We build special-purpose production lines. Several makers of small inductors have asked us for an automatic coil winding station that takes bare bobbins and wire and gives back wound, joined and tested coils. We expect to sell four a year.

1. Output: 250 good coils an hour. Coils are sold in matched sets of four, so four must be wound in the same cycle.
2. Workpiece: bobbin 44 × 36 × 10 mm with a 24 × 16 mm opening. It has two brass terminals 54 mm apart, each with a post for the wire and a leg. Enamelled copper wire, 0.5 to 0.8 mm.
3. Terminals: close both posts over the wire (15 kN for the pair) and bend both legs down (5 kN for the pair). The joints must survive 10 s at 260 °C when the customer solders the coil to a board.
4. Look at every winding, and measure every finished coil's resistance.
5. Wire comes on 20 kg spools, flange 250, width 200, bore 22 mm. One person changes them, with the spool's centre no higher than 1.1 m.
6. The operator should be needed no more than once in 15 minutes for bobbins and coils.
7. Floor bay 8.0 × 6.2 m with doors open, headroom 2.8 m. No unit over 2 t, the limit of the customers' lift trucks.
8. Services: 400 V three-phase, 40 A; air at 6 bar through G1/2. There is no cooling water or central extraction.
9. Nobody may reach a moving part from the floor or from any step we supply.
10. Products change yearly. The customer's fitters must be able to move stations and change tooling with hand tools.
11. Selling price under €400,000.

We have a machine shop, a welding and paint shop, and electrical assembly. Suppliers nearby do castings, forgings, extrusions, sheet metal, plastics, grinding, heat treatment, plating, springs and circuit boards.

---

**What the numbers ask for**

1. 250 coils an hour is one in 14.4 s, or 57.6 s for a set of four. The hard loads are 15 kN on the posts, 5 kN on the legs and the wire's pull, which I estimate at 30 N for 0.8 wire.

**Two cells and one loop**

2. A single frame for winding and finishing would weigh close to 3 t, over the truck's limit. I split the line into a winding cell and a finishing cell, end to end, with cabinet, chiller and extractor beside them.
3. Pallets link the process stations. A dial table would be shorter, but it ties every station to one pitch, and the fitters could not move them. A flat loop needs a second lane at least 200 mm wide, between the line and either the doors or the presses. So the return belt runs underneath, at 385 against 885 mm, with a 500 mm lift at each end.
4. Stations stand on aluminium tooling plate with T-slots along the line. Collar nuts on M12 T-bolts let the fitters slide them.

**Four coils wound alike**

5. Four spindles stand at 370 mm pitch, each with its own 2 kW, 3000 rpm servo underneath. The 320 mm discs, which carry arbor and cams, are 7075 aluminium. One weighs 2.2 kg, so J = ½ × 2.2 × 0.16² = 0.028 kg m². At 6.4 N m the disc alone reaches 3000 rpm in 1.4 s; a steel disc would need 3.9 s.
6. Two 6006 bearings at the nose are clamped by a screwed cap. Two 6005 at the rear float, so heat cannot load the pairs against each other.
7. All heads make the same movement, so they share one slide, one 16 × 5 ball screw and one servo. Four separate traverses would let three heads run on after a fault, but they cost three more drives. The price aim decides it.
8. Spindle and traverse lead the needle round each post at radius 9. With a needle 12 across and a wrapped post 2.8 across, 9 − 6 − 1.4 leaves 1.6 mm. A separate 20 mm slide lays the layers.
9. The gantry needs free air above the bobbin. Each head lifts 25 mm, then parallel links 110 long swing its arm another 24 up and 23 back without tilting the needle. The traverse then draws all four clear.

**Wire without damage**

10. Spools over the machine would save floor but break the 1.1 m limit. They stand at the rear, centres at 955 mm, behind two sliding doors. Hinged leaves of that width would sweep a metre of aisle.
11. The carbide needle has R5 mouths, so 0.8 wire bends with 0.4 / 5.4 = 7 % strain. A dancer keeps the tension, and a wire eye that rises 75 mm takes up slack during changes.

**One pair of hands**

12. A three-axis gantry serves arbors, trays and pallets. Every pick is vertical, so a jointed robot's extra axes would be paid for and not used. Finished coils touch two four-wire probes on their way to the tray, which saves a test station.
13. The guard's posts are only 45 mm deep along the gantry's long axis. A 50 × 200 × 5 steel tube therefore takes that thrust down to the base. At the drive's 1300 N peak and 1395 mm height the tube bends 0.54 mm; its foot adds to that.

**Pressing beside the belts**

14. Pressing on the line would send 15 kN through belts on 8 mm ledges. Shuttles draw the pallet sideways onto alloy steel tracks instead.
15. At 6 bar a plain cylinder for 20 kN needs a 206 mm bore. An air-over-oil cylinder 80 mm square does it without a hydraulic pack. The press frame is 150 mm plate with an 85 mm deep column, 147.5 mm from the ram's axis to its middle. At 20 kN it sees 16 + 2 = 18 MPa, and the column's bending opens the throat about 0.09 mm.
16. The legs need 5 kN. A 100 bore gives 4.7 kN at 6 bar, so the former has a 125 bore, rated 6.6 kN.

**Joints that cannot melt again**

17. Tin solder would remelt at 260 °C. Tungsten-tipped electrodes burn off the enamel and fuse wire to post, both joints in series from one transformer.
18. Left alone, that current would run through the winding. A sprung copper bridge lands on both tabs first, with about 100 N on each, and carries it across. Zirconia anvils under the tabs keep it out of the steel nest.
19. A chiller cools transformer and electrodes, and a filter unit takes the fumes, since the site offers neither service.

**Keeping hands out**

20. The discs' rims run at 50 m/s and coast after a stop. The winding cell's visor and spool doors are therefore locked until the spindles stand still; a switch alone would let a hand in too early. The gantry runs near the guard's top, so canopies and end screens close the reach over it.

**Making four a year**

- Bases: sawn and welded steel tube, painted. Covers: laser cut and bent sheet.
- Guards: stock 45 mm aluminium profile, sawn and drilled, with routed polycarbonate panes.
- Spindle housings: 16 a year do not pay for a pattern. They are turned from continuous-cast iron bar, both bearing seats in one chucking so that they line up.
- Conveyor beams: about 75 m a year. An extrusion die is worth it, because milling from 50 × 90 bar would cut away more than half.
- Plates, brackets and heads: milled from plate and bar. Punches and arbors: tool steel, hardened.
- Bought: servos, gantry axes, guides, cylinders, nippers, brakes, tensioners, drum motors, transformer, chiller, extractor, locks and controls.

**Order of assembly**

1. Weld and level the bed, lay the tables and slide in the T-bolts while the slots' ends are open.
2. Set press, former and turner, then raise the finishing cell's guard.
3. Level the winding base. Build spindles, traverse and heads on their table, and lower the row by four M16 eye bolts.
4. Add uncoilers, trays, inlet lift and the winding cell's guard, still open at the rear.
5. Slide both conveyors in from the near end, before the outlet lift blocks it.
6. Add inspection and weld heads, gantry, spool doors, canopies and doors.
7. Dock the outlet lift, place the outside units and connect them. Two of the five stop buttons go in after their cables.

**Check against the brief**

1. 250 an hour: missed with the two pallets supplied. A lap is 10 m at 0.25 m/s, 40 s without stops, so two pallets pass 180 coils an hour at best. With an estimated 20 s of stops, five are needed, so three more must go with each line: 5 × 3600 / 60 = 300 an hour. The gantry's timing is to be tested. Four coils per cycle: met.
2. Workpiece and wire: arbor, nest and needle suit them. Wire under 0.65 mm: missed, because the nipper's closed jaws leave that gap and cannot hold it. Thin wire needs a second set of jaws that close to less than 0.5 mm; their grip is to be tested, and so is the first set's on wire just over 0.65 mm. The crimp misses every wire under 0.8 mm: two turns of 0.5 wire stand 2 × 0.3 = 0.6 mm lower, yet the press's ram ends at the same height. Each thinner wire must get crimp punches that are longer by its own difference. The weld head's stop must be reset for it too, since it lets the tips only 0.5 mm past the top of a 0.8 joint. Winding quality is to be tested. A full 20 kg spool accelerates slowly, so the wire, not the servo, sets the ramp.
3. Post and leg forces: met, 20 and 6.6 kN. Joints at 260 °C: to be tested.
4. Inspection: met in layout, with a camera for the winding and probes for resistance. The camera sees the coil before joining, so only the resistance test judges the joints.
5. Spool centre: met, 955 mm.
6. Operator interval: met. A tray holds 90, or 21 minutes at 250 an hour.
7. Bay: met, about 7.2 × 5.5 m with the visor open. Headroom: met, 2.5 m at the screens and slightly more at the gripper's hose loop. Unit mass: the winding cell is estimated at 1.6 t, to be weighed; the whole line is about 3 t.
8. Services: current met on the mean load, but missed if a weld pulse takes the transformer's full rating. 16 kW is 23 A at unity power factor, but the transformer's full 25 kVA draws 36 A and the spindles' 8 kW another 12 A, 48 A against 40. The welding inverter must be capped so that the whole line stays under 40 A, and the joints tested at that power. Air: inlet and regulator suit G1/2 and 6 bar; the cylinders' total draw is still to be worked out.
9. Reach: missed at the rewinder beside the cells, whose disc turns in the open, though only at 30 rpm with 2 N m. It must get a closed hood, with a door switch that cuts the motor. The model below has none of the changes named in this list yet, and must not be released without them. Elsewhere it is to be tested on the first line, above all over the finishing cell, which is open at the top at 2.3 m.
10. Changeover: met for tooling, which is screwed on. Moving stations with hand tools: missed in part. The T-slots free every station, but its pallet stop then needs new holes in the conveyor's beam, and press and former need new gates milled in it. The beam must be changed so that the fitters can shift stops and gates with hand tools; its stiffness is to be worked out again before the die is cut.
11. Price: not costed; parts and hours must be added up against the €400,000 before release. The shared traverse, bought axes and lack of casting patterns serve it.

Other trade-offs: a fault in the traverse stops all four heads, the weld head's stroke stop must be reset whenever the tips are dressed, and the narrow cabinet must be anchored to the floor.

design.py (build123d, millimetres) builds the pieces and their assembly, and ends with product, the parts list, where each made piece names the folder of its shop programs. Its other words: bodies: what moves as one, the first standing still; joins: how the copies of a body hold; joints: a tree, each at 0 in the pose drawn; stops: copies that meet at the end of a range; loops: pins that close a linkage; couples: gears, screws, belts and cables; springs: their two ends; cables: drawn only; order: each copy with the way it comes from, and how far; show: about six seconds of the product at work; beside: lies by the product; carries: the load of its use; yearly: how many are made in a year; spec: the ratings, loads, sizes and flows of such a product; drives: what moves each axis; tools: tool points with their payload; harnesses: wires and cables with their ends, holds and runs, cut to length. Part 1 of 12:

FILE: design.py
"""Automatic coil winding station: a four-spindle winding cell and a finishing cell, linked by a two-level pallet loop."""
import math
from collections import defaultdict
from contextlib import contextmanager
from functools import cache
from itertools import pairwise

from build123d import *


X, Y, Z = Vector(1, 0, 0), Vector(0, 1, 0), Vector(0, 0, 1)
CUT = Mode.SUBTRACT


def polar(radius, degrees):
    return radius * math.cos(math.radians(degrees)), radius * math.sin(math.radians(degrees))


# Materials and finishes
STEEL, SHEET, C45, ALLOY, TOOL = "mild steel S235", "steel DC01", "steel C45", "alloy steel 42CrMo4", "tool steel O1"
ALU, ALU_SHEET, EXTRUDED, PC, STAINLESS = "aluminium 6061-T6", "aluminium 5052-H32", "aluminium 6063-T6", "PC", "stainless steel 304"
WHITE, GREY, DARK, BLUE = "#e4e4e0 paint", "#77787a paint", "#2b2c2f paint", "#2f6ca3 paint"
ANODISED, BRIGHT, BLACKENED, BLACK, RED = "aluminium", "steel", "blackened steel", "black plastic", "#a8323e plastic"

# Metric screws: pitch, clearance hole, ISO 4762 head, socket, counterbore
METRIC = {3: (0.5, 3.4, 5.5, 2.5, 6.5), 4: (0.7, 4.5, 7, 3, 8), 5: (0.8, 5.5, 8.5, 4, 10), 6: (1, 6.6, 10, 5, 11),
          8: (1.25, 9, 13, 6, 15), 10: (1.5, 11, 16, 8, 18), 12: (1.75, 13.5, 18, 10, 20), 16: (2, 17.5, 24, 14, 26)}
BUTTON_HEAD = {4: (7.6, 2.2, 2.5), 5: (9.5, 2.75, 3), 6: (10.5, 3.3, 4), 8: (14, 4.4, 5)}  # ISO 7380: across, high, socket
BUTTON_FLANGE = {5: (11.8, 1), 6: (13.6, 1.2), 8: (17.8, 1.5)}  # ISO 7380-2: across, thick
SCREW_LENGTHS = (6, 8, 10, 12, 14, 16, 20, 25, 30, 35, 40, 45, 50, 55, 60, 65, 70, 80, 90, 100, 110, 120, 130, 140)
SHOULDER_D, SHOULDER_THREAD, SHOULDER_TIP = 8, 6, 11  # ISO 7379 shoulder screw
PLAY, SLIP, GRIP = 0.05, 0.02, 0.01  # running fits; centring spigots; bearing seats k5
SEAT, SEAT_END = 2, (8, 7)  # milled seats locate rails, blocks, columns and dies: depth; run-out and corner radius
UNDERCUT = (0.8, 0.3, 2.5, 15)  # DIN 509 E: radius, deep, wide, ramp
PLUNGER = (5, 6, 0.9)  # ball plunger: across, long, stroke
CLINCH_BODY, CLINCH_SHANK = (8.7, 2), (6.4, 0.9)  # self-clinching nut M5: across, high

# Guard profile, slot B10
P = 45
SLOT_MOUTH, SLOT_LIP, SLOT_ROOM, SLOT_FLOOR, CORE_D = 10.2, 6, 20, 13, 10
CENTRE_SCREW = 30  # length of the M12 screw that draws a rail onto a post
CUBE_WALL = 5
PANE, PANE_BITE, STRIP_BITE, STRIP_LIP = 6, 10, 12.8, 3  # thickness; depth of pane and strip in the slot; width of the strip that shows
PANE_CLAMP = (24, 12, 11)  # along the edge, over the pane, high

# Linear guides, rail 15 and rail 20 with square blocks
GUIDE = {15: {"rail": (15, 15), "block": (61, 34, 28), "holes": (26, 26), "screw": 4},
         20: {"rail": (20, 17.5), "block": (77, 44, 30), "holes": (36, 32), "screw": 5}}

# T-slot 14 of the station table
T_THROAT, T_ROOM, T_ROOM_H, T_FLOOR = 14, 23, 9, 23
T_BOLT, T_BOLT_HEAD, COLLAR_NUT = (12, 63), (22, 8), (18, 18, 25, 4)  # DIN 787; DIN 6331: across flats, high, collar across and high

# Finishing cell: bed, table and guard. Its near left corner is the machine's origin.
CELL_W, CELL_H, BAY = 1350, 2300, 920
CELL_L = 3 * BAY + P
POST_Y = [P / 2 + k * BAY for k in range(4)]
PLINTH_TUBE, LEG_TUBE, SKIRT_TUBE = (100, 6), (80, 5), (50, 4)  # side, wall
PLINTH_Z = (10, 110)
FOOT_IN, FOOT_HEX, SPANNER_SLOT = 150, (11, (114, 128)), (120, 20)  # from a plinth's corner; the hexagon over the tube
SILL_Z, TABLE_Z, TABLE_T = 665, 700, 35
PORTAL_Y = [300, CELL_L / 2, CELL_L - 300]  # cross frames under the table
PORTAL_X = (250, 1200)
LEG_H = TABLE_Z - TABLE_T - LEG_TUBE[0] - PLINTH_Z[1]
SKIRT_H = SILL_Z - SKIRT_TUBE[0] - PLINTH_Z[1]
SKIRT_BAY = (CELL_L - SKIRT_TUBE[0]) / 3
SKIRT_PANEL, SKIRT_PANEL_Z, SKIRT_EDGE = (904, 510, 4), 375, 7  # size, height of its middle, screws from its edge
END_PANEL_W = CELL_W - 64
TABLE_Y = (60, CELL_L - 60)
TABLE_LEFT_X, TABLE_RIGHT_X = (260, 825), (855, 1200)
LINE_X, SLOT_PITCH = 565, 110  # the conveyor's middle lies on a slot
BELT_Z, RETURN_Z = 885, 385
LINE_WINDOW = (230, (-90, 75))  # opening round a conveyor: width, and height from its belt
WAIST_Z = 885  # underside of the rail below the lift doors
BAY_OPEN, GUARD_OPEN_H, END_OPEN_W = BAY - P, CELL_H - SILL_Z - 2 * P, CELL_W - 2 * P
LOW_PANE_H = WAIST_Z - SILL_Z - P
DOOR_GAP, HINGE_OUT, HANDLE_PITCH = 4, 8, 160
DOOR_W, DOOR_H = BAY_OPEN - 2 * DOOR_GAP, GUARD_OPEN_H - 2 * DOOR_GAP
FLAP_DROP = CELL_H - WAIST_Z - 2 * P - 2 * DOOR_GAP
DOOR_HINGES, FLAP_HINGES = 1100, 600  # between a door's two hinges
HINGE_LEAF, HINGE_KNUCKLE, HINGE_LUG = (40, 65), (15, 68), 5
DOOR_SWING, FLAP_SWING = 120, 85
DOOR_SWITCH_Z = (880, 980, 980)
STRUT_FRAME, STRUT_DOOR, STRUT_IN, STRUT_TUBE = (80, 620), (80, 230), 50, 310  # pivots from the hinge axis; plane inside the door's edge
STRUT_BRACKET, STRUT_NOTCH = (80, 5), (52, 90)  # the notch is in a pane, round the bracket on a corner post
STRUT_OPEN = (Vector(STRUT_DOOR).rotate(Axis.Z, FLAP_SWING) - Vector(STRUT_FRAME)).length
HOOD_PLATE, HOOD_PLATE_AT = (680, 470, 3), (670, 355)
HOOD, HOOD_SLOPE, HOOD_T, HOOD_AT = (330, 355, 65), (60, 25), 1.5, (580, 345)  # valve hood: wide, high, deep; slopes at top and bottom
HOOD_WINDOW, HOOD_WINDOW_Z = (150, 130), -25
LOCK, LOCK_Z = (45, 290, 70), 660
LOCK_BOLT, LOCK_BOLT_X, LOCK_THROW = (12, 2 * (P + DOOR_GAP)), -9, 30  # bolts: across, apart
GUARD_LOCK, LOCK_MOUTH, LOCK_PIN = (45, (-64, 15), 30), (33, 16), (9.8, 40, 10)  # mouth: deep, wide; pin: across, long, thread
LAMP, LAMP_X, LAMP_RAIL_Y = (70, 1560, 50), 760, (POST_Y[1] - 2 * P, POST_Y[2] - 2 * P)
DUCT, DUCT_X = (60, 2400, 60), (90, 160)

# Winding cell: base and guard
WINDER_X, WINDER_Y, WINDER_TOP = (-730, 1070), (3725, 5825), 2220
BASE_AT, BASE_W, BASE_L, BASE_SKIN = (-410, 3760), 1475, 2030, 2
BASE_CROSS_Y = [40, 760, 1380, BASE_L - 40]
BASE_OPENING, BASE_PANE_LAP = ((230, 1110), (170, 610)), 25  # in the near wall, for the return conveyor
BLUE_COVER_Y = (600, BASE_L - 10)
DECK_T, DECK_HATCH, DECK_GLAND = 5, ((255, 690), (3950, 4470)), (215, 5440)
BASE_LEG_H = TABLE_Z - DECK_T - LEG_TUBE[0] - PLINTH_Z[1]
WINDER_W, WINDER_L, WINDER_H = WINDER_X[1] - WINDER_X[0], WINDER_Y[1] - WINDER_Y[0], WINDER_TOP - TABLE_Z
WINDER_END_OPEN, WINDER_SIDE_OPEN, WINDER_OPEN_H = WINDER_W - 4 * P, WINDER_L - 2 * P, WINDER_H - 4 * P
WINDER_PANE_W = (WINDER_END_OPEN - P) / 2
WINDER_WAIST_Z = 1275
APRON_H = WINDER_WAIST_Z - TABLE_Z - 2 * P
VISOR_DROP, VISOR_L, VISOR_SWING = WINDER_TOP - WINDER_WAIST_Z - 3 * P - 2 * DOOR_GAP, WINDER_SIDE_OPEN - 2 * DOOR_GAP, 107
STEP, STEP_AT, STEP_SHEET = (620, 1200, 305), (-1030, 4640), 5
STEP_APRON, STEP_LEG, STEP_SPAN = 50, 50, 380
SENSOR_POST_H, BRACE_RUN = 620, 280
SLIDER_TRACK, SLIDER_PITCH, SLIDER_LAP, SLIDER_GRIP = (34, 21, 2), 16, 20, (24, 160, 6)  # rear sliding doors; track: wide, high, floor
SLIDER_T, SLIDER_HEAT_ROOM, SLIDER_LOCK_IN, SLIDER_OPEN = 12, 4, 60, WINDER_SIDE_OPEN - P
SLIDER = ((SLIDER_OPEN + SLIDER_LAP) / 2, WINDER_OPEN_H - 2 * SLIDER_TRACK[2] - SLIDER_HEAT_ROOM)
DOG, DOG_BOSS, DOG_DROP, DOG_PIN_L, DOG_DISC = (60, 40, 4), (40, 18), 16, 22, (40, 1.5, 12)  # a sliding door's lock dog; its backing disc: across, thick, thread
CANOPY, END_SCREEN, TOP_GUARD_T, TOP_GUARD_LAP = (375, 90), (280, 1250), 6, 38  # canopy: reach, high; end screen: high, wide; over the guard's top
CANOPY_SCREWS, END_SCREEN_SCREWS, TOP_GUARD_HOLE_D = (-800, 0, 800), (-650, 100, 650), 9  # the holes leave room for heat

# Winding stations. Sizes from a station's origin: its spindle's axis on the top of the winding table.
SPINDLE_X, WINDING_Z, STATION_PITCH = -230, 1130, 370
STATION_Y = [sum(WINDER_Y) / 2 + (k - 1.5) * STATION_PITCH for k in range(4)]
ROW_Y = sum(STATION_Y) / 4
WINDING_TABLE, TABLE_CORNER = ((-185, 405), (-875, 705), 30), 20  # from the middle of the row
PEDESTAL_X, PEDESTAL_Y, PEDESTAL_WALLS = (-100, 320), (-825, 690), (8, 20)
PEDESTAL_H = WINDING_Z - WINDING_TABLE[2] - TABLE_Z
HOUSING_D, HOUSING_NOSE_D, HOUSING_Z, HOUSING_PCD = 165, 100, (-150, 45), 140
HOUSING_WAIST_D, HOUSING_FLANGE, HOUSING_ROOM_D, HOUSING_WINDOW = 116, 24, 70, (44, 60, 12)
NOSE_BEARING, NOSE_BEARING_Z = (30, 55, 13), (6, 32)  # two 6006, clamped by the cap
REAR_BEARING, REAR_BEARING_Z = (25, 47, 12), (-48, -24)  # two 6005, whose outer rings float
CAP_THREAD, CAP_PINS, FINE_PITCH, RELIEF = 60, (5, 49), 1.5, 3  # cap: holes for a pin spanner, and their circle
SHAFT_COLLAR, SHAFT_FLANGE_D, SHAFT_SPIGOT, SHAFT_STUB_Z, SPINDLE_NUT_T = (37, 46), 66, (20, 13), (-86, -60), 9
SPINDLE_COUPLING, SPINDLE_COUPLING_Z = (50, 60), -92
SPINDLE_MOTOR, SPINDLE_MOTOR_PCD, SPINDLE_MOTOR_SHAFT = (130, 190, (110, 6)), 145, (22, 55)  # servo 130
DISC_D, DISC_Z, DISC_BEVEL = 320, (60, 70), 1.5
CAM_R, CAM_ARC, CAM_T, CAM_SUNK, CAM_COUNT = (126, 150), 58, 5, 1, 3
ARBOR, ARBOR_CORNER, ARBOR_FLANGE, ARBOR_PCD = (24, 16, 10), 3, (70, 6), 52
COIL, COIL_CORNER, TERMINAL_PITCH = (44, 36, 10), 6, 54  # the workpiece
TAB, TAB_LEG, POST_TURNS, POST_HEAD = (6, 0.6), (2, 4), 2, (4, 0.9)  # brass terminal: wide, thick; its leg: wide, long; turns of wire on its post; the post's head
POST_HEAD_ANGLE = 118
WIRE_Y, WIRE_Z, WIRE_D = 12, 84, 0.8
WINDING_Y, WRAP_R = -42, 9  # the needle's place while it lays the layers; its orbit round a post
COVER_D, COVER_Z, COVER_BEVEL, COVER_WINDOW, COVER_WINDOW_AT = 224, (87, 95), 3, (120, 72), (4, -20)
BEAM_X, BEAM, BEAM_TOP, BEAM_SLOT, PILLAR_D = -155, (30, (-678, 622), 30), 112, 28, 40
PILLAR_Y, TOMMY_D, BEAM_HOLE_D, BEAM_HOLE_Y = [-STATION_PITCH, STATION_PITCH], 8, 8, 577
COVER_ARM_Y, COVER_ARM, COVER_BAR_X, COVER_BAR = 52, ((-184, 44), 30, 25), -44, (22, (-74, 112))
COVER_ARM_Z, COVER_BAR_TOE = BEAM_TOP - SEAT, (32, 11)

# Winding heads and their common traverse
TRAVERSE, TRAVERSE_LEAD, TRAVERSE_RAIL_L = (-100, 10), 5, 280
TRAVERSE_RAILS = [(210, -630), (210, 480), (290, -75)]
SLIDE_X, SLIDE_Y, SLIDE_Z = (185, 315), (-830, 590), (GUIDE[20]["block"][2] - 2 * SEAT, 50)
BUFFER_PIN_AT, BUFFER_PIN, OVERTRAVEL = (275, -600), (24, 34), 2  # stands in a slot under the slide
BUFFER_SLOT = (BUFFER_PIN[0] + 2, TRAVERSE[1] - TRAVERSE[0] + 2 * OVERTRAVEL + BUFFER_PIN[0], BUFFER_PIN[1] + 2)
BUFFER_SLOT_AT = (BUFFER_PIN_AT[0], BUFFER_PIN_AT[1] - sum(TRAVERSE) / 2)
LIFTING_EYES = [(-150, -790), (370, -790), (-155, 675), (260, 675)]  # M16, in the winding table, with nothing over them
SCREW_X, SCREW_Z, SCREW_L, NUT_Y = 360, 135, 420, -300  # ball screw 16 x 5, from the last station
TRAVERSE_MOTOR, TRAVERSE_MOTOR_Y, BEARING_FACE_Y = (60, 145, (50, 3)), 50, -35  # servo 60
SCREW_BEARING_D, BALL_NUT_D, TRAVERSE_COUPLING = 36, 28, (30, 36)  # FK 12; ball nut 16
TRAVERSE_BRACKET_W, TRAVERSE_FOOT, TRAVERSE_FOOT_SCREWS = 70, ((-70, 60), 25), (-54, 44)  # foot: from the motor's face, thick
NUT_HOUSING_Y, NUT_SEAT, NUT_FOOT = (-40, 30), 5, 25  # from the nut; its seat in the slide takes the thrust
HEAD_PLATE_X, HEAD_PLATE_Y, HEAD_PLATE_Z = (178, 193), (-150, -40), (150, 470)
HEAD_Y, COLUMN_Y, COLUMN_T, HEAD_BLOCK_Z, HEAD_RAIL_L = -88, -137, 25, 245, 160
CARRIER_X, CARRIER_TOP, HEAD_LIFT = (135, 150), 310, 25
LIFT_BRACKET_Z, LIFT_CYLINDER, ROD_COUPLER, ROD_HOLE_D = (385, 400), (54, 88, 12), (18, 24), 20
LINK_PIVOT, LINK_L, LINK_SPACING, LINK_ANGLE, LINK_SWING = (-73, 284), 110, 80, 38, 17.5
LINK_END = (LINK_PIVOT[0] - polar(LINK_L, LINK_ANGLE)[1], LINK_PIVOT[1] - polar(LINK_L, LINK_ANGLE)[0])
END_FLOAT, PIVOT_SEAT = 0.06, 1  # of a link on its pins; depth of a pin's shoulder in the guide arm
LINK, ARM_X, ARM_Z = (20, 19 - END_FLOAT), (119, 134), (115, 140)
NEEDLE_SLIDE, NEEDLE_SLIDE_Y, NEEDLE_TABLE, NEEDLE_STROKE = (16, 28, 100), -6, (10, 57), 20  # on the guide arm's tip
FINGER_Z, FINGER_NOSE, FINGER_NECK, FINGER_SCREWS = (150, 158), 19, 14, 16
NEEDLE, NEEDLE_COLLAR, NEEDLE_BELL_R = (12, 28, 1), (15, 8), 5  # shank, reach under the finger, bore; radius of both bell mouths
NIPPER_AT, NIPPER_ANGLE, NIPPER_STROKE = (8.5, 20, 111.5), -38, 2  # the tip of its jaws, beside the needle
NIPPER_BARREL, NIPPER_AXIS_Z, NIPPER_NOSE, NIPPER_FOOT_Y = (25, (63, 123)), 22.5, (8, (10, 17.5)), (-72, -44)
NIPPER_HOLD = 0.65  # the gap under the holding land when the edge has closed
TRUNNION, SWING_X, CHEEK_X = (-175, 282), 95, 70
TRUNNION_BLOCK, TRUNNION_PIN_D, CYLINDER_NOSE = (30, 20), 8, 22  # mini cylinder nose M22x1.5
TRUNNION_BODY_X = (-TRUNNION_BLOCK[0] / 2, CARRIER_X[0] - SWING_X - 0.2)
EYE_X, EYE_BRACKET_Z, EYE_STROKE, EYE_DROP, EYE_ROD_D = 172, 230, 75, 36, 10  # drop: from the rod's shoulder to the wire
INLET_EYE_X, INLET_EYE_STUD = 303, (6, 10)  # on the traverse slide
MAST_AT, MAST_D, MAST_H, MAST_FLAT = (230, -213), 20, 580, 8
ISLAND, ISLAND_Z = (50, 95, 165), 390

# Uncoilers
UNCOILER_AT, SPOOL_AT, UNCOILER_PLATE = (764, 83), (-130, 255), (130, 400, 6)  # y from its station; flange, height, thickness
SPOOL, BRAKE_SPIGOT_D = (250, 200, 220, 22), 40  # flange, width, winding, bore
DANCER_AT, DANCER_SWING, PULLEY_D, PULLEY_Y = (84, 340), 20, 60, -26
PULLEY_GROOVE, PULLEY_HUB = (8, 2, 4), (9, 10)  # groove: mouth, root, depth; hub: bore, wide
DANCER_L = WINDING_Z + WIRE_Z - TABLE_Z - DANCER_AT[1] - PULLEY_D / 2

GANTRY_BEAM_X, GANTRY_PARK, GANTRY_TOP = 900, (180, 3880), 2465
GANTRY_Y_CASE, GANTRY_X_CASE, GANTRY_HEAD, GANTRY_RAM = (110, 1970, 70), ((-1525, 90), 80, 80), (120, 70, 120), (50, 1035)
GANTRY_X_TRAVEL, GANTRY_Y_TRAVEL = (GANTRY_PARK[0] - SPINDLE_X, LINE_X - GANTRY_PARK[0]), (0, STATION_Y[3] - GANTRY_PARK[1])  # back, ahead
RAM_BORE_D, RAM_WINDOW = 24, (40, 130)
STAY, STAY_H, STAY_Y = (50, 200, 5), 1230, WINDER_Y[0] + P + 5  # rectangular tube, and its near face
STAY_PLATE, STAY_LAP, STAY_SCREWS = (12, 92, 345), 150, (32, 76)  # thick, wide, high; welded length; screws from the near face
CARRIAGE_T, CARRIAGE_LIP, GANTRY_DROP, PICK_DROP, PINION_D = 18, (10, 9), 385, 90, 8
JAW_STROKE, JAW_OPEN = 6, 3  # each finger meets the coil half way through its stroke
GANTRY_TRACK, TRACK_LEVEL, TRACK_ROLLER, OUTRIGGER_T = (47, 80, 5, 1600), 2137, (22, 12, 10), 12  # track: wide, high, thick, long; roller: across, wide, stud
TRAY_STAND, TRAY_STAND_X, TRAY_STAND_Y = (310, 220, 400, 5), 435, [y + 145 for y in STATION_Y[1:3]]  # between two stations' wires: bobbins in, coils out
PEG_TRAY, PEG_TRAY_X, PEGS, PEG_H, TRAY_PINS = (230, 220, 10), -33, (45, 70, 5, 3), 6 * COIL[2], (12, 160)  # pegs: pitches and counts; pins: across, apart
PROBE_X = 118  # on the outlet tray's stand

# Pallet loop: upper and lower twin-belt conveyors with a lift at each end
LIFT_Y, LIFT_SECTION, SECTION_GAP = (-520, 4210), 500, 10
LINE_Y, LINE_L = sum(LIFT_Y) / 2, LIFT_Y[1] - LIFT_Y[0] - LIFT_SECTION - 2 * SECTION_GAP
LINE_OPEN, SIDE_BEAM_T, SIDE_BEAM_Z, LEDGE = 160.4, 20, (-80, 10), (30, 8)  # heights from the top of the belts
ROLLER_D, ROLLER_IN, AXLE_D, BELT, BELT_X = 50, 30, 14, (25, 2), 65
AXLE_Z, TAKE_UP, AXLE_SUNK, BEAM_GROOVE, BEAM_GROOVES_Z = -BELT[1] - ROLLER_D / 2, (-2, 10), 9, 8, (-10, -48)
BELT_PLAY, BELT_GUIDE, IDLER_SEAT = 0.5, 1.2, (AXLE_D + 0.2, 4)  # each side of a belt; height of the lips and flanges that guide it; an idler's sockets
STAND_T, STAND_FOOT, STAND_Y = 25, (2 * SLOT_PITCH + 32, 20), (250, 2600, 3880)
LIFT_STROKE, LIFT_BACK, LIFT_FACE, LIFT_SHELF_T, LIFT_SLIDER_Z = BELT_Z - RETURN_Z, -225, -140, 10, -20
LIFT_CYLINDER_L = LIFT_STROKE + 220
LIFT_SCREWS = [(LIFT_BACK + 44, 0, z + LIFT_SLIDER_Z) for z in (RETURN_Z + 80, BELT_Z - 80)]
PALLET, PALLET_GROOVE_X, NEST, BUFFER = (160, 15), 70, (130, 15), (30, 12)
PALLET_GROOVE, PALLET_BEVEL, PALLET_GATE, NEST_POCKET, NEST_HUB = 6, 1.5, (PALLET[0] + 4, -0.2), 3, (14, 5.8)
PALLET_W, PALLET_NOTCH, INDEX_HOLE_D, INDEX_Y = 159, 18, 8, -73  # across the line
GROOVE_FLARE = (2.5, 14)  # lead-in at both ends of the hook groove: each side, long
NEST_LEAD_IN, DETENT_R, DETENT_D, ANVIL = 1.2, 55, 3, (6, 12)
TAB_Z = BELT_Z + PALLET[1] + NEST[1] - NEST_POCKET + COIL[2]  # the top of a coil's terminals on the line
LOAD_Y = LIFT_Y[1] + (LIFT_SECTION - PALLET[0]) / 2 - BUFFER[0]  # where the gantry meets the pallet
PAN, PAN_TOP, COVER_SCREWS = (LINE_OPEN + 2 * SIDE_BEAM_T, 916, 1.5), -18, 700  # under each conveyor between the cells
TUNNEL, TUNNEL_Y = (PAN[0] + 2 * PAN[2], 170, 4), (CELL_L + 1, WINDER_Y[0] - 1)
RETURN_COVER_T, RETURN_COVER_Y = 1.5, (CELL_L + SKIRT_PANEL[2] + 4, BASE_AT[1] - BASE_SKIN - PANE - 2)
GATE_X, GATE_PIN_D, GATE_STROKE, RETURN_STOP_Y = -30, 12, 9, 3865  # pallet stops

# Outlet lift's cage, on castors at the cell's end
CAGE_X, CAGE_Y, CAGE_Z, CAGE_FLOOR = (100, 835), (-970, -6), (70, 1345), 260
CAGE_PAN_T, CAGE_SEAL = 3, (4, 26)  # the seal reaches to the cell's end pane
CAGE_OPEN = (CAGE_X[1] - CAGE_X[0] - 2 * P, CAGE_Y[1] - CAGE_Y[0] - 2 * P, CAGE_Z[1] - CAGE_FLOOR - 2 * P)
TOTE, TOTE_AT, STRIP_REEL_D, STRIP_REEL_AT = (300, 200, 140), (275, -225), 400, (560, -600)

# Stations of the finishing cell, in the order in which a pallet meets them
TYRE_SQUEEZE, WELD_RESERVE, BRIDGE_SQUEEZE = 1, 5, 2  # stroke that is left when each tool meets the work
SET_DOWN, DEPTH_STOP = 0.5, (12, 18, (10, 6))  # a post sinks so far as it fuses; a guided cylinder's tail rod, and its stop and lock nuts: across flats, high
TURNER_AT, TURNER_STROKE = (385, 2225), 60
TURNER_BASE, TURNER_SLIDE, TURNER_TOP = ((-135, 60), 390, 20), ((-82, 60), 300, 12), ((-65, 55), 174, 12)
TURNER_CHEEK, TURNER_CHEEK_Y, TURNER_POSTS_X, NEST_SENSOR_Y = ((-61, 12), 22, 157), 74, (-50, 1), -122
TURNER_WHEEL_D, TURNER_WHEEL_T, TURNER_TYRE = 2 * (LINE_X - TURNER_AT[0] - TURNER_STROKE + TYRE_SQUEEZE) - NEST[0], 12, 5
TURNER_SPIGOT, TURNER_SHAFT_HOLE_D, TURNER_FLATS, CIRCLIP = (52, 4), 18, (15, 11), (11, 10.5, 1)  # circlip: shaft, groove, thick
TEST_COLUMN_AT, TEST_COLUMN, TEST_FOOT = (950, 2050), (70, 5, 705), ((-95, 75), (-60, 130), 15)
TEST_FOOT_HOLD_D, TEST_FOOT_HOLDS = 7, [(-75, -40), (55, 110)]
TEST_Y, TEST_ARM_Z, TEST_ARM_T, CAMERA_POST_AT, CAMERA_BAR_Z, CAMERA_BAR, CAMERA_Y = 2125, 1235, 50, (-70, 105), 1105, (-305, 355), 170
GUIDED, GUIDED_STROKE = (60, 100, 140), 50  # guided air cylinder of the test and weld heads
SET_STROKE = GUIDED_STROKE - WELD_RESERVE + SET_DOWN
TEST_ARM_SLIT, PROBE_BLOCK, PROBE_FLANGE, PROBE, PROBE_LEAD_D = 3, (20, 80, 50), (56, 15), (5, 20), 8  # probe: across, length held
INDEX_PIN, INDEX_NECK, INDEX_TIP, INDEX_STUD = (20, 234 - SET_STROKE), (12, 30), 10, (10, 12)  # across and long to the shoulder over the pallet
SENSOR_EYE, SENSOR_AIM, CAMERA_AIM = (8, -20, 164), 46, (22, 30)  # the laser's window and its bearing to a post; the lens's turn and tilt
PRESS_AT, PRESS_T, PRESS_THROAT, PRESS_H, PRESS_STROKE = (765, 1490), 150, (125, 470), 670, 100
PRESS_CYLINDER, PRESS_CAP, PRESS_FLANGE, PRESS_RAM_D = (80, 455), 42, (112, 22), 40
PUNCH_HOLDER, PUNCH_SHANK, PUNCH_BODY_D = (56, (-42, 94), 30), (10, 18), 16  # tools of press and former
GUIDE_ROD, GUIDE_ROD_Y, GUIDE_STUD, GUIDE_FLATS, GUIDE_BUSH = (16, 275), 80, (12, 20), (13, (5, 20)), (22, 25)
FORMER_AT, FORMER_PLATE, FORMER_COLUMNS, FORMER_COLUMN = (950, 1210), (190, 260, 25), (140, 220), (30, 520)
FORMER_CYLINDER, FORMER_BOLSTER, FORMER_BOLTS, TOOL_Z = (136, 185, 25), (80, 140), 160, 1100
TOOL_L = TOOL_Z - PRESS_STROKE - TAB_Z - POST_TURNS * WIRE_D  # each ram ends on its own cylinder's stop, with the crimp punch on the wrapped wire
WIPER_FACE, WIPER_LEAD_IN, WIPER_Z = ANVIL[0] / 2 + 0.8, 1, (-5.5, 2.5)  # the forming punch's heel; its tip and root from the crimp punch's face
TRACK_X, TRACK, TRACK_CHANNEL, SHUTTLE_END = LINE_X + 101, (184, 60), (40, 45), 110
TRACK_LIP, TRACK_KEEL, HOOK_FOOT, HOOK_W, HOOK_Z = 5, (140, 20), (-50, 25), 28, (-3, 10, 16, 21)  # keel: wide, under a deck of; hook: foot, tooth, underside, top
HOOK_TOOTH = [LINE_X + PALLET_GROOVE_X - TRACK_X - SHUTTLE_END / 2 + u for u in (-2.5, 2.5)]
WELD_Y, WELD_FRAME_T, WELD_FRAME_H, INSULATOR, HEAD_SCREWS = 480, 50, 600, (56, GUIDED[1], 30), [(-20, -18), (20, 18)]
HOLDER, HOLDER_STUD, HOLDER_SOCKET, HOLDER_FLAT = (24, 105), (12, 20), (12, 20, 20), (10, 26, -24)  # socket: mouth, depth, taper 1 in; flat: from the axis, high, middle
ELECTRODE, ELECTRODE_BORE_Z, WATER_D, WATER_PORT_Z = (16, 35.5 + WELD_RESERVE, 18), -14, 6, -66  # across, long, shank
ELECTRODE_TIP, ELECTRODE_CONE, WATER_FLAT = (3, 6), 8, 16  # tungsten tip: across, long; height of the fittings' seats
BRIDGE, BRIDGE_TOE, BRIDGE_ARCH, BRIDGE_FILLET = (15.8, 20, 48), ((22.4, 24.4), 1.5), 2, 4.5  # shank: thick, wide, high; toe: from the middle, high
BRIDGE_PIN_L, BRIDGE_PINS_Z, BRIDGE_TRAVEL = 30, (22, 40), 6  # heights over the toes
BRIDGE_STEM, BRIDGE_FORK, SPRING_BORE_D = (44, 22, 138), (16, 44), 15.5  # fork: wide, deep
BRIDGE_SPRING, BRIDGE_SPRING_L = (2.5, 15, 10), (50, 42)  # wire, across, active coils; free and fitted length
BRIDGE_DROP = INSULATOR[2] + HOLDER[1] + ELECTRODE[1] + POST_TURNS * WIRE_D + POST_HEAD[1] + BRIDGE_SQUEEZE  # from the insulator's top to the toes
VARNISH_Y, VARNISH_Z = -72, 510  # from the weld head
STATIONS = {"turner": TURNER_AT[1], "press": PRESS_AT[1], "former": FORMER_AT[1], "weld": WELD_Y, "outlet": -85}
SHELF_POST_AT, SHELF_Z, SHELF, SHELF_FOOT = (1060, 480), 1340, ((-140, 235), (-205, 75), 8), (150, 100, 12)
TRANSFORMER = ((-125, 230), 140, 145)
WELD_BAR, WELD_BAR_AT, WATER_FITTING_L = (30, 12), (-130, 80, 70), 17  # secondary bars: wide, thick; their screws: x, apart, height
ARM_BASE, ARM_SHOULDER_Z, ARM_TUBE_D, ARM_TUBE_WALL = (1055, 330), 1565, 63, 1.5  # fume extraction arm
UPPER_ARM, FOREARM, ARM_SOCKET_D = (450, 12), (390, 51), ARM_TUBE_D - 0.2  # length, degrees above and below level; the plastic sockets stretch
POT_AT, POT = (345, 760), (190, 140, 300)  # varnish pressure pot: flanges, barrel, height

# Units that stand by the cell
CHILLER_X, CHILLER_Y, CHILLER_Z = (1650, 2535), (-80, 470), (330, 785)
CHILLER_PORTS_X, CHILLER_PORTS_Z = -190, (55, 130)  # from its middle; below its top
TROLLEY_TUBE, TRAY_T, BIG_CASTOR = (40, 4), 4, (130, 100)  # castor: height, wheel
EXTRACTOR_AT, EXTRACTOR, EXTRACTOR_LID = (1735, -295), (275, 290, 380), 32
HOSE_D, SPIGOT_D, HOSE_PORT = 60, 55, (930, 960)
REWINDER_AT, REWINDER_Z, REWINDER_FOOT, REWINDER_DISC = (2780, 880), 1490, (500, 20), (240, 6, 25)
CABINET_AT, CABINET, CABINET_T, CABINET_PLINTH = (3750, 1750), (500, 400, 1880), 2, 100
CABINET_ANCHORS = (440, 340)  # unanchored it tips at 9 degrees; the site's four M12 floor anchors are not drawn
CABINET_RIM, BACKPLATE, BACKPLATE_Y, BACKPLATE_FLANGE = 24, (396, 1700, 3), 170, 26
CABINET_LIP, CABINET_GASKET, DOOR_RETURNS = 9.5, (10, 8), (12, 17)  # the lip round the opening sinks 2.5 into the door's gasket; returns at hinge and latch
CABINET_FIXINGS_Z, FILTER_HOLE, OUTLET_FILTER_AT = (-520, 520), 125, (-105, 220)  # hinges and latches from the door's middle
DIN_RAIL, DIN_RAIL_Z = (360, 35, 7.5), (1645, 1395, 250)
CABINET_PLINTH_T, CABINET_PLINTH_IN, TRUNK_T, LATCH_X, LATCH_HOLE_D = 3, 5, 3, CABINET[0] - 55, 22.5
DRIVE_RACKS_Z, SPINDLE_RACK, AXIS_RACK = (1050, 620), (5, 70, 300, 230), (6, 60, 300, 200)  # modules, their width, height and depth
TRUNK, TRUNK_Y, CONDUIT = (170, 80), CABINET_AT[1], (48.3, 2.6, 480)
CABLE_ENTRY, ENTRY_COLLAR_D, ENTRY_COLLARS_X = (320, 170), 60, (95, -105)  # in the cabinet's floor
CONDUIT_GROMMET = (19, 3, 12)  # bore, rim, plug
TRUNK_PORTS_X, TRUNK_LANES = (REWINDER_AT[0], 1560), {"power": 35, "signal": -30}
TOUCH_PANEL, TOUCH_PANEL_Z, AIR_PANEL, AIR_PANEL_Z = (420, 330, 55), 1700, (300, 250, 3), 375
STOP_BOX, STOP_BOX_Z, STOP_GLAND_Y = (70, 110, 55), 1430, -15
POST_STOP, POST_STOP_Z = (40, 80, 30), (860, 1100)  # on the finishing cell and on the winding cell
PANEL_DUCT, PANEL_DUCT_X, PANEL_DUCT_Z = (40, 80, 2), 203, (350, 835, 1265, 1525, 1765)  # wide, deep, wall
CABLE_RAIL, CABLE_RAIL_Y = (80, 20, (150, 1150)), {"power": 35, "signal": -100}  # on the side walls
BOARD, BOARD_X, BOARD_OUT = (130, 90, 1.6), 108, 20  # interface board, in its carrier on the second rail
BOARD_TERMINALS = {"J1": (-50, 1), "J2": (5, 1), "J3": (-15, -1), "J4": (42, -1)}  # middle of each block; upper or lower edge
BOARD_NETS = {"J1": "+24V, 0V", "J2": "AI2, AI1, 0V, PWM4, PWM3, PWM2, PWM1", "J3": "BRAKES, BRAKE1, BRAKE2, BRAKE3, BRAKE4", "J4": "FORCE, SENSE1, SENSE2, 0V"}

# Cable ways
CABLE_TRAY, TRAY_X, SPINDLE_TRAY_X = (200, 40, 2), (TABLE_LEFT_X[1] + TABLE_RIGHT_X[0]) / 2, 0  # wide, high, thick
BED_TRAY_Y, WINDER_TRAY_Y, CROSS_TRAY_Y = (250, 2690), (3900, 5740), 4850
CROSS_TRAY_X = (SPINDLE_TRAY_X + CABLE_TRAY[0] / 2 - 10, TRAY_X - CABLE_TRAY[0] / 2 + 10)
LINK_DUCT, LINK_DUCT_Y = (190, 60, 3), (BED_TRAY_Y[1] - 60, WINDER_TRAY_Y[0] + 60)
LANES = {"air": (-75, 126), "field": (-35, 128), "signal": (15, 134), "power": (68, 136)}  # from a tray's middle; height
PLINTH_PORT_D, PLINTH_PORT_Z = 50, 48
TIE_BAR, TIE_BAR_Z = (25, 2), 225
DUCT_PORT, DUCT_PORTS_Y = (48, 150), (660, 1960)
PORT_PITCH, TERMINAL_H, VALVE_ROWS, SOCKET_ROWS, SERVICE_ROW = 22, 220, (-80, -60), (-28, -4, 20), 62  # ports in a valve terminal's back
CELL_VALVES, WINDER_VALVES, WINDER_TERMINAL_AT = 10, 7, (430, CROSS_TRAY_Y)
LIFT_PORT, AIR_PORT, WATER_PORT, SKIRT_PORT_D = (380, 345), (2380, 395), (150, 450), 50  # in the skirt's panels
FRONT_PORT, FAR_PORT, WALL_PORT_D = (3900, 570), (-250, 570), 30  # in the walls of the winder's base
STOP_PORT, STOP_PORT_D = (950, 540), 20  # in the near wall
HEAD_PORT, UNCOILER_PORT, DECK_PORT_D = (115, -258), (815, 116), 36  # in the deck; y from a station
SENSOR_POSTS_AT, RISER_AT, RISER_H, PEDESTAL_WINDOW = ((-100, 5575), (325, 3815)), (950, 5680), 1120, (180, (30, 375))
CHAIN, CHAIN_R, CHAIN_PITCH, CHAIN_STUB, CHAIN_TONGUE, CHAIN_SCREW = (44, 32, 3), 75, 30, 60, 35, 16  # energy chains: wide, high, wall
CHAIN_DRIVER, CHAIN_OUT, Y_CHAIN_X, X_DRIVER_X = (100, 70, 80, 3), 48, 800, -120  # driver: wide, foot, arm, thick
TROUGH_Y, TROUGH_Z = (3870, 5560), 6  # its floor over the cross axis
EARTH_POINTS = {"bed": (CELL_W - 70, 1900, PLINTH_Z[1]), "winder": (705, LIFT_Y[1], PLINTH_Z[1])}
TIE_HOLE_D, DRUM_STUB, EARTH_LUG_T, WELD_LUG_T = 6, 32, 1, 4


# ---------------------------------------------------------------- features

PIECES, HOLES, PORTS = {}, defaultdict(set), defaultdict(set)
PLANES = {"X": Plane.YZ, "Y": Plane.XZ, "Z": Plane.XY}
WAYS = {"X": X, "Y": Y, "Z": Z}


def span(size):
    """From and to: a pair as it is, a single size about zero."""
    return tuple(sorted(size)) if isinstance(size, tuple) else (-size / 2, size / 2)


def circle_of(diameter, count, start=0):
    return [polar(diameter / 2, start + 360 * k / count) for k in range(count)]


def corners(a, b):
    return [(u, v) for u in span(a) for v in span(b)]


def rectangle(a, b, r=0):
    (u0, u1), (v0, v1) = span(a), span(b)
    return [(u0, v0, r), (u1, v0, r), (u1, v1, r), (u0, v1, r)]


def octagon(a, b, c):
    (u0, u1), (v0, v1) = span(a), span(b)
    return [(u0 + c, v0), (u1 - c, v0), (u1, v0 + c), (u1, v1 - c), (u1 - c, v1), (u0 + c, v1), (u0, v1 - c), (u0, v0 + c)]


def outline(points):
    """A sketch through (u, v) or (u, v, corner radius)."""
    if sum(a[0] * b[1] - b[0] * a[1] for a, b in zip(points, points[1:] + points[:1])) < 0:
        points = points[::-1]
    with BuildSketch() as s:
        Polygon(*[p[:2] for p in points], align=None)
        for u, v, *r in points:
            if r and r[0]:
                fillet(s.vertices().sort_by_distance((u, v, 0))[0], r[0])
    return s.sketch


def obround(length, width, at=(0, 0), angle=0):
    with BuildSketch() as s:
        with Locations(at):
            SlotOverall(length, width, rotation=angle)
    return s.sketch


def folded(points, t, r):
    """The section of a bent sheet: one face runs through the points, the metal lies to its left; r is the inside radius."""
    ways = [(Vector(*b) - Vector(*a)).normalized() for a, b in zip(points, points[1:])]
    near, far = [], []
    for p, a, b in zip(points, ways[:1] + ways, ways + ways[-1:]):
        q, turn = Vector(*p) + Z.cross(a + b) * (t / (1 + a.dot(b))), round(a.cross(b).Z, 6)
        near.append((*p, (r + t if turn > 0 else r) if turn else 0))
        far.append((q.X, q.Y, (r if turn > 0 else r + t) if turn else 0))
    return near + far[::-1]


def block(x, y, z, mode=Mode.ADD):
    (x0, x1), (y0, y1), (z0, z1) = span(x), span(y), span(z)
    with Locations((x0, y0, z0)):
        Box(x1 - x0, y1 - y0, z1 - z0, align=Align.MIN, mode=mode)


def prism(axis, section, length, mode=Mode.ADD):
    """Extrudes a sketch or a list of corners along an axis; u and v are the other two axes, in the order x, y, z."""
    a, b = span(length)
    sketch = outline(section) if isinstance(section, list) else section
    extrude(Pos(WAYS[axis] * a) * (PLANES[axis] * sketch), b - a, dir=WAYS[axis], mode=mode)


def round_bar(axis, d, length, at=((0, 0),), mode=Mode.ADD):
    a, b = span(length)
    with Locations(*[Plane(PLANES[axis].from_local_coords(p) + WAYS[axis] * (a + b) / 2, z_dir=WAYS[axis]) for p in at]):
        Cylinder(d / 2, b - a, mode=mode)


def bore(axis, d, length, at=((0, 0),)):
    round_bar(axis, d, length, at, CUT)


def turned(profile):
    """Revolves (radius, z) about z."""
    revolve(Plane.XZ * outline(profile), Axis.Z)


def seats(size, places, floor, top):
    """Milled pockets that locate pieces of this size by their sides in x; the ends leave room for the cutter."""
    for x, y in places:
        prism("Z", Pos(x, y) * outline(rectangle(size[0] + PLAY, size[1] + 2 * SEAT_END[0], SEAT_END[1])), (floor, top), CUT)


def stud_end(d, length):
    """(radius, z) of a threaded end under z = 0, with its chamfer and relief."""
    pitch = METRIC[d][0]
    root, relief = round(d / 2 - 0.75 * pitch, 1), math.ceil(2 * pitch)
    return [(0, -length), (root, -length), (d / 2, d / 2 - root - length), (d / 2, -relief), (root, -relief), (root, 0)]


def hexagon(across_flats):
    return circle_of(across_flats / math.cos(math.pi / 6), 6)


def screw_holes(name):
    """Clearance holes, counterbores and tapped holes of the screws that the layout puts through or into this piece."""
    cutters = []
    for kind, d, at, way, depth, pitch in sorted(HOLES[name]):
        cutters.append(Solid.make_cylinder(d / 2, depth, Plane(at, z_dir=way)))
        if pitch and "folder" in PIECES[name]:
            cutters.append(Solid.make_cylinder(round(d - pitch, 1) / 2, 2 * pitch, Plane(Vector(at) + Vector(way) * depth, z_dir=way)))
    if cutters:
        add(cutters, mode=CUT)


def ports(name):
    """Sockets, glands and push-in fittings of a bought unit, where the wiring ends on it; an elbow has a stem and a barrel."""
    for d, mouth, path in sorted(PORTS[name]):
        for a, b in zip(path, path[1:]):
            leg = Vector(b) - Vector(a)
            stem = b != path[-1]
            add(Solid.make_cylinder(d / 2 + stem, leg.length + stem * (d / 2 + 2), Plane(a, z_dir=leg)))
        add(Solid.make_cylinder(mouth / 2, 0.6 * leg.length, Plane(b, z_dir=-leg)), mode=CUT)


def piece(entry):
    """Enters make_<piece>() in the list of pieces, and finishes its shape with its ports and screw holes; .blank() is the shape without them."""
    def enter(blank):
        folder = blank.__name__.removeprefix("make_")
        name = folder.replace("_", " ").capitalize()
        PIECES[name] = dict(entry) if "bought" in entry else {"folder": folder, **entry}

        @cache
        def finished():
            shape = blank()
            with BuildPart() as p:
                add(shape)
                ports(name)
                screw_holes(name)
            return p.part
        finished.piece, finished.blank = name, blank
        return finished
    return enter


def made(material, finish, **more):
    return piece({"material": material, "finish": finish, **more})


def bought(what, finish, grams, material="steel", **more):
    return piece({"bought": what, "material": material, "finish": finish, "grams": grams, **more})


def thread(d, pitch, z0, z1, male=True):
    return [{"male": male, "d": d, "pitch": pitch, "from": [0, 0, z0], "to": [0, 0, z1]}]


# ---------------------------------------------------------------- stock shapes

def slab(x, y, z):
    with BuildPart() as p:
        block(x, y, z)
    return p.part


def cut_plate(axis, section, thickness):
    with BuildPart() as p:
        prism(axis, section, thickness)
    return p.part


def ring(outside, inside, length):
    with BuildPart() as p:
        round_bar("Z", outside, length)
        bore("Z", inside, length)
    return p.part


def lathe_part(profile):
    with BuildPart() as p:
        turned(profile)
    return p.part


def box_tube(section, length, mitred=False):
    """Square tube along z; if mitred, its -x side is the long one."""
    side, wall = section
    with BuildPart() as p:
        with BuildSketch():
            RectangleRounded(side, side, 1.5 * wall)
            RectangleRounded(side - 2 * wall, side - 2 * wall, 0.5 * wall, mode=CUT)
        extrude(amount=length)
        for end, inward in ((0, side), (length, length - side)) if mitred else ():
            prism("Y", [(-side / 2, end), (side / 2, end), (side / 2, inward)], side, CUT)
    return p.part


@cache
def profile_section(cells):
    """Guard profile 45 x 45 or 90 x 45 with slots B10."""
    lip, floor, knee = P / 2 - SLOT_LIP, P / 2 - SLOT_FLOOR, P / 2 - SLOT_FLOOR + 2.5
    half = [(P / 2, SLOT_MOUTH / 2), (lip, SLOT_MOUTH / 2), (lip, SLOT_ROOM / 2), (knee, SLOT_ROOM / 2), (floor, SLOT_ROOM / 2 - 2.5)]
    with BuildSketch() as s:
        RectangleRounded(cells * P, P, 3)
        for k in range(cells):
            with Locations(((k - (cells - 1) / 2) * P, 0)):
                Circle(CORE_D / 2, mode=CUT)
                with GridLocations(32.5, 32.5, 2, 2):
                    Rectangle(8, 8, mode=CUT)
                for angle in [90, 270] + [180] * (k == 0) + [0] * (k == cells - 1):
                    Polygon(*half, *[(u, -v) for u, v in half[::-1]], rotation=angle, align=None, mode=CUT)
        if cells == 2:
            Rectangle(20, 20, mode=CUT)
    return s.sketch


def profile(length, cells=1):
    section = profile_section(cells)
    with BuildPart() as p:
        extrude(section, length)
    return p.part


def pane(width, height, thick=(-SLOT_MOUTH / 2, PANE - SLOT_MOUTH / 2), bite=PANE_BITE):
    """Fills a clear opening of width x height and stands in the slots round it."""
    with BuildPart() as p:
        with BuildSketch(Plane.XY.offset(thick[0])):
            Rectangle(width + 2 * bite, height - 1)
            Rectangle(width - 1, height + 2 * bite)
        extrude(amount=thick[1] - thick[0])
    return p.part


def glazing_strip(width, height):
    """Each side has two clamp blocks, whose soft heels centre the pane and give as it grows with heat."""
    face, (long, over, high) = PANE - SLOT_MOUTH / 2, PANE_CLAMP
    frame = pane(width, height, (face, SLOT_MOUTH / 2), STRIP_BITE)
    with BuildPart() as p:
        add(frame)
        block(width - 2 * STRIP_LIP, height - 2 * STRIP_LIP, P, CUT)
        with Locations(*[Rot(0, 0, 90 * k) * Pos(u, across / 2) for k, (along, across) in enumerate(2 * [(width, height), (height, width)]) for u in span(0.45 * along)]):
            block(long, (-over, 0), (face, face + high))
            block(long, (PANE_BITE, STRIP_BITE), (-SLOT_MOUTH / 2, face))
    return p.part


def strip_for(width, height):
    return bought(f"glazing strip with clamp blocks for slot 10, {2 * (width + height) / 1000:.1f} m", "black rubber", round((width + height) / 10), "rubber EPDM")


def rail_section(size, gap=0):
    w, h = GUIDE[size]["rail"]
    half = [(w / 2 + gap, 0), (w / 2 + gap, 0.3 * h), (0.325 * w + gap, 0.45 * h), (0.325 * w + gap, 0.65 * h), (w / 2 + gap, 0.8 * h), (w / 2 + gap, h + gap)]
    return half + [(-u, v) for u, v in half[::-1]]


def guide_rail(size, length):
    return cut_plate("X", rail_section(size), length)


def guide_block(size):
    """A steel body between two end caps with wipers, one of them with a grease nipple."""
    length, w, h = GUIDE[size]["block"]
    with BuildPart() as p:
        block(length - 22, w, (4.5, h))
        block(length, w - 1, (4.5, h - 0.5))
        round_bar("X", 4, (0, length / 2 + 5), [(0, h - 6)])
        prism("X", rail_section(size, PLAY), length, CUT)
    return p.part


def bellows_coupling(size, bores):
    """Two slit hubs with their clamp screws, and the bellows between them; the first bore is toward -z."""
    (d, length), hub = size, size[1] / 3
    r, fold = d / 2, hub / 9
    with BuildPart() as p:
        round_bar("Z", 0.8 * d, hub)
        with Locations(*[(0, 0, k * fold) for k in (-3, -1, 1, 3)]):
            Cylinder(r - 1, fold)
        bore("Z", 0.8 * d - 1, hub)
        for side, shaft_d in zip((-1, 1), bores):
            round_bar("Z", d, (side * hub / 2, side * length / 2))
            bore("Z", shaft_d, (side * hub / 2, side * length / 2))
            block(1, (0, r), (side * (hub / 2 + 2), side * length / 2), CUT)
            bore("X", 0.22 * d, (0.1 * d, r), [(0.34 * d, side * hub)])
            round_bar("X", 0.1 * d, 2, [(0.34 * d, side * hub)])
            round_bar("X", 0.18 * d, (0.1 * d, 0.2 * d), [(0.34 * d, side * hub)])
    return p.part

def servo_case(flange, length, spigot, shaft_d, face=12):
    """Flange on z = 0, shaft toward +z; the corners behind the flange are open for the screws."""
    with BuildPart() as p:
        prism("Z", octagon(flange, flange, round(flange / 16)), (-face, 0))
        prism("Z", octagon(flange, flange, round(flange / 3)), (-length, -face))
        round_bar("Z", spigot[0] - PLAY, (0, spigot[1]))
        bore("Z", shaft_d + PLAY, (-30, spigot[1]))
    return p.part


def compact_cylinder(side, length, rod_d):
    """Front face on z = 0, rod toward +z."""
    with BuildPart() as p:
        prism("Z", rectangle(side, side, round(side / 9)), (-length, 0))
        with PolarLocations(side / 2, 4):
            with GridLocations(0, round(side / 3), 1, 2):
                block(6, 5, (-length, 0), CUT)  # sensor grooves
        bore("Z", rod_d + PLAY, (8 - length, 0))
    return p.part


def piston_rod(d, length, tip_d, tip):
    """Shoulder on z = 0, threaded tip toward +z."""
    return lathe_part([(0, -length), (d / 2, -length), (d / 2, 0), (tip_d / 2, 0), (tip_d / 2, tip), (0, tip)])


# ---------------------------------------------------------------- fasteners

@cache
def make_cap_screw(d, length):
    _, _, head, socket, _ = METRIC[d]
    with BuildPart() as p:
        round_bar("Z", d, (-length, 0))
        round_bar("Z", head, (0, d))
        prism("Z", hexagon(socket), (0.45 * d, d), CUT)
    return p.part


@cache
def make_button_screw(d, length):
    head, high, socket = BUTTON_HEAD[d]
    with BuildPart() as p:
        turned([(0, -length), (d / 2, -length), (d / 2, 0), (head / 2, 0), (0.46 * head, 0.4 * high), (0.22 * head, high), (0, high)])
        prism("Z", hexagon(socket), (0.4 * high, high), CUT)
    return p.part


@cache
def make_flange_screw(d, length):
    screw = make_button_screw(d, length)
    with BuildPart() as p:
        add(screw)
        round_bar("Z", BUTTON_FLANGE[d][0], (0, BUTTON_FLANGE[d][1]))
    return p.part


@bought("press-in ball plunger 5 x 6, 6 N", "stainless steel", 1)
def make_ball_plunger():
    d, length, stroke = PLUNGER
    with BuildPart() as p:
        round_bar("Z", d + 0.04, (-length, 0))
        with Locations((0, 0, stroke - 2)):
            Sphere(2)
    return p.part


@cache
def make_shoulder_screw(d, length):
    with BuildPart() as p:
        round_bar("Z", SHOULDER_THREAD, (-length - SHOULDER_TIP, -length))
        round_bar("Z", d - PLAY, (-length, 0))
        round_bar("Z", 13, (0, 5.5))
        prism("Z", hexagon(4), (2.2, 5.5), CUT)
    return p.part


@bought("central screw M12x30 for slot 10", "zinc steel", 30, threads=thread(12, 1.75, -SLOT_LIP - 0.5, -CENTRE_SCREW))
def make_central_screw():
    with BuildPart() as p:
        round_bar("Z", 12, (-CENTRE_SCREW, -SLOT_LIP - 0.5))
        round_bar("Z", 9.8, (-SLOT_LIP - 0.5, 0))
        round_bar("Z", 19, (0, 4))
        prism("Z", hexagon(6), (0.5, 4), CUT)
    return p.part


@bought("cap screw M12x55 with captive washer, ISO 10644", BLACKENED, 70, threads=thread(12, 1.75, -2.5, -52.5))
def make_beam_screw():
    screw = make_cap_screw(12, 55)
    with BuildPart() as p:
        with Locations((0, 0, 2.5)):
            add(screw)
        round_bar("Z", 24, (0, 2.5))
    return p.part


@bought("T-bolt M12x63 for T-slot 14, DIN 787", BLACKENED, 90, threads=thread(12, 1.75, T_BOLT_HEAD[1], T_BOLT[1]))
def make_table_bolt():
    (d, length), (side, high) = T_BOLT, T_BOLT_HEAD
    with BuildPart() as p:
        prism("Z", octagon(side, side, 1.5), (-high, 0))
        block(T_THROAT - 0.4, side, (0, high))
        turned([(0, high), (d / 2, high), (d / 2, length - 1), (d / 2 - 1, length), (0, length)])
    return p.part


@bought("collar nut M12, DIN 6331", BLACKENED, 32, threads=thread(12, 1.75, 0, COLLAR_NUT[1], False))
def make_collar_nut():
    flats, high, collar, t = COLLAR_NUT
    with BuildPart() as p:
        round_bar("Z", collar, (0, t))
        prism("Z", hexagon(flats), (t, high))
        bore("Z", T_BOLT[0], (0, high))
    return p.part


@piece({"bought": "CLINCH M5"})
def make_clinch_nut():
    (body, high), (shank, deep) = CLINCH_BODY, CLINCH_SHANK
    return lathe_part([(2.5, -deep), (shank / 2, -deep), (shank / 2, 0), (body / 2, 0), (body / 2, high), (2.5, high)])


# ---------------------------------------------------------------- finishing cell: bed

@made(STEEL, GREY)
def make_plinth_side():
    return box_tube(PLINTH_TUBE, CELL_L, True)


@made(STEEL, GREY)
def make_rear_plinth_side():
    return box_tube(PLINTH_TUBE, CELL_L, True)


@made(STEEL, GREY)
def make_plinth_end():
    return box_tube(PLINTH_TUBE, CELL_W, True)


@made(STEEL, GREY)
def make_plinth_cross():
    return box_tube(PLINTH_TUBE, CELL_W - 2 * PLINTH_TUBE[0])


@made(STEEL, GREY)
def make_bed_leg():
    return box_tube(LEG_TUBE, LEG_H)


@made(STEEL, GREY)
def make_tie_bar():
    """Takes the weight of the lines behind the valve terminal."""
    return box_tube(TIE_BAR, PORTAL_Y[1] - PORTAL_Y[0] - LEG_TUBE[0])


@made(STEEL, GREY)
def make_bed_beam():
    return box_tube(LEG_TUBE, CELL_W - 2 * SKIRT_TUBE[0])


@made(STEEL, WHITE)
def make_skirt_post():
    return box_tube(SKIRT_TUBE, SKIRT_H)


@made(STEEL, WHITE)
def make_skirt_rail():
    return box_tube(SKIRT_TUBE, CELL_L - 2 * SKIRT_TUBE[0])


@made(STEEL, WHITE)
def make_skirt_corner():
    return box_tube(SKIRT_TUBE, SKIRT_H + SKIRT_TUBE[0])
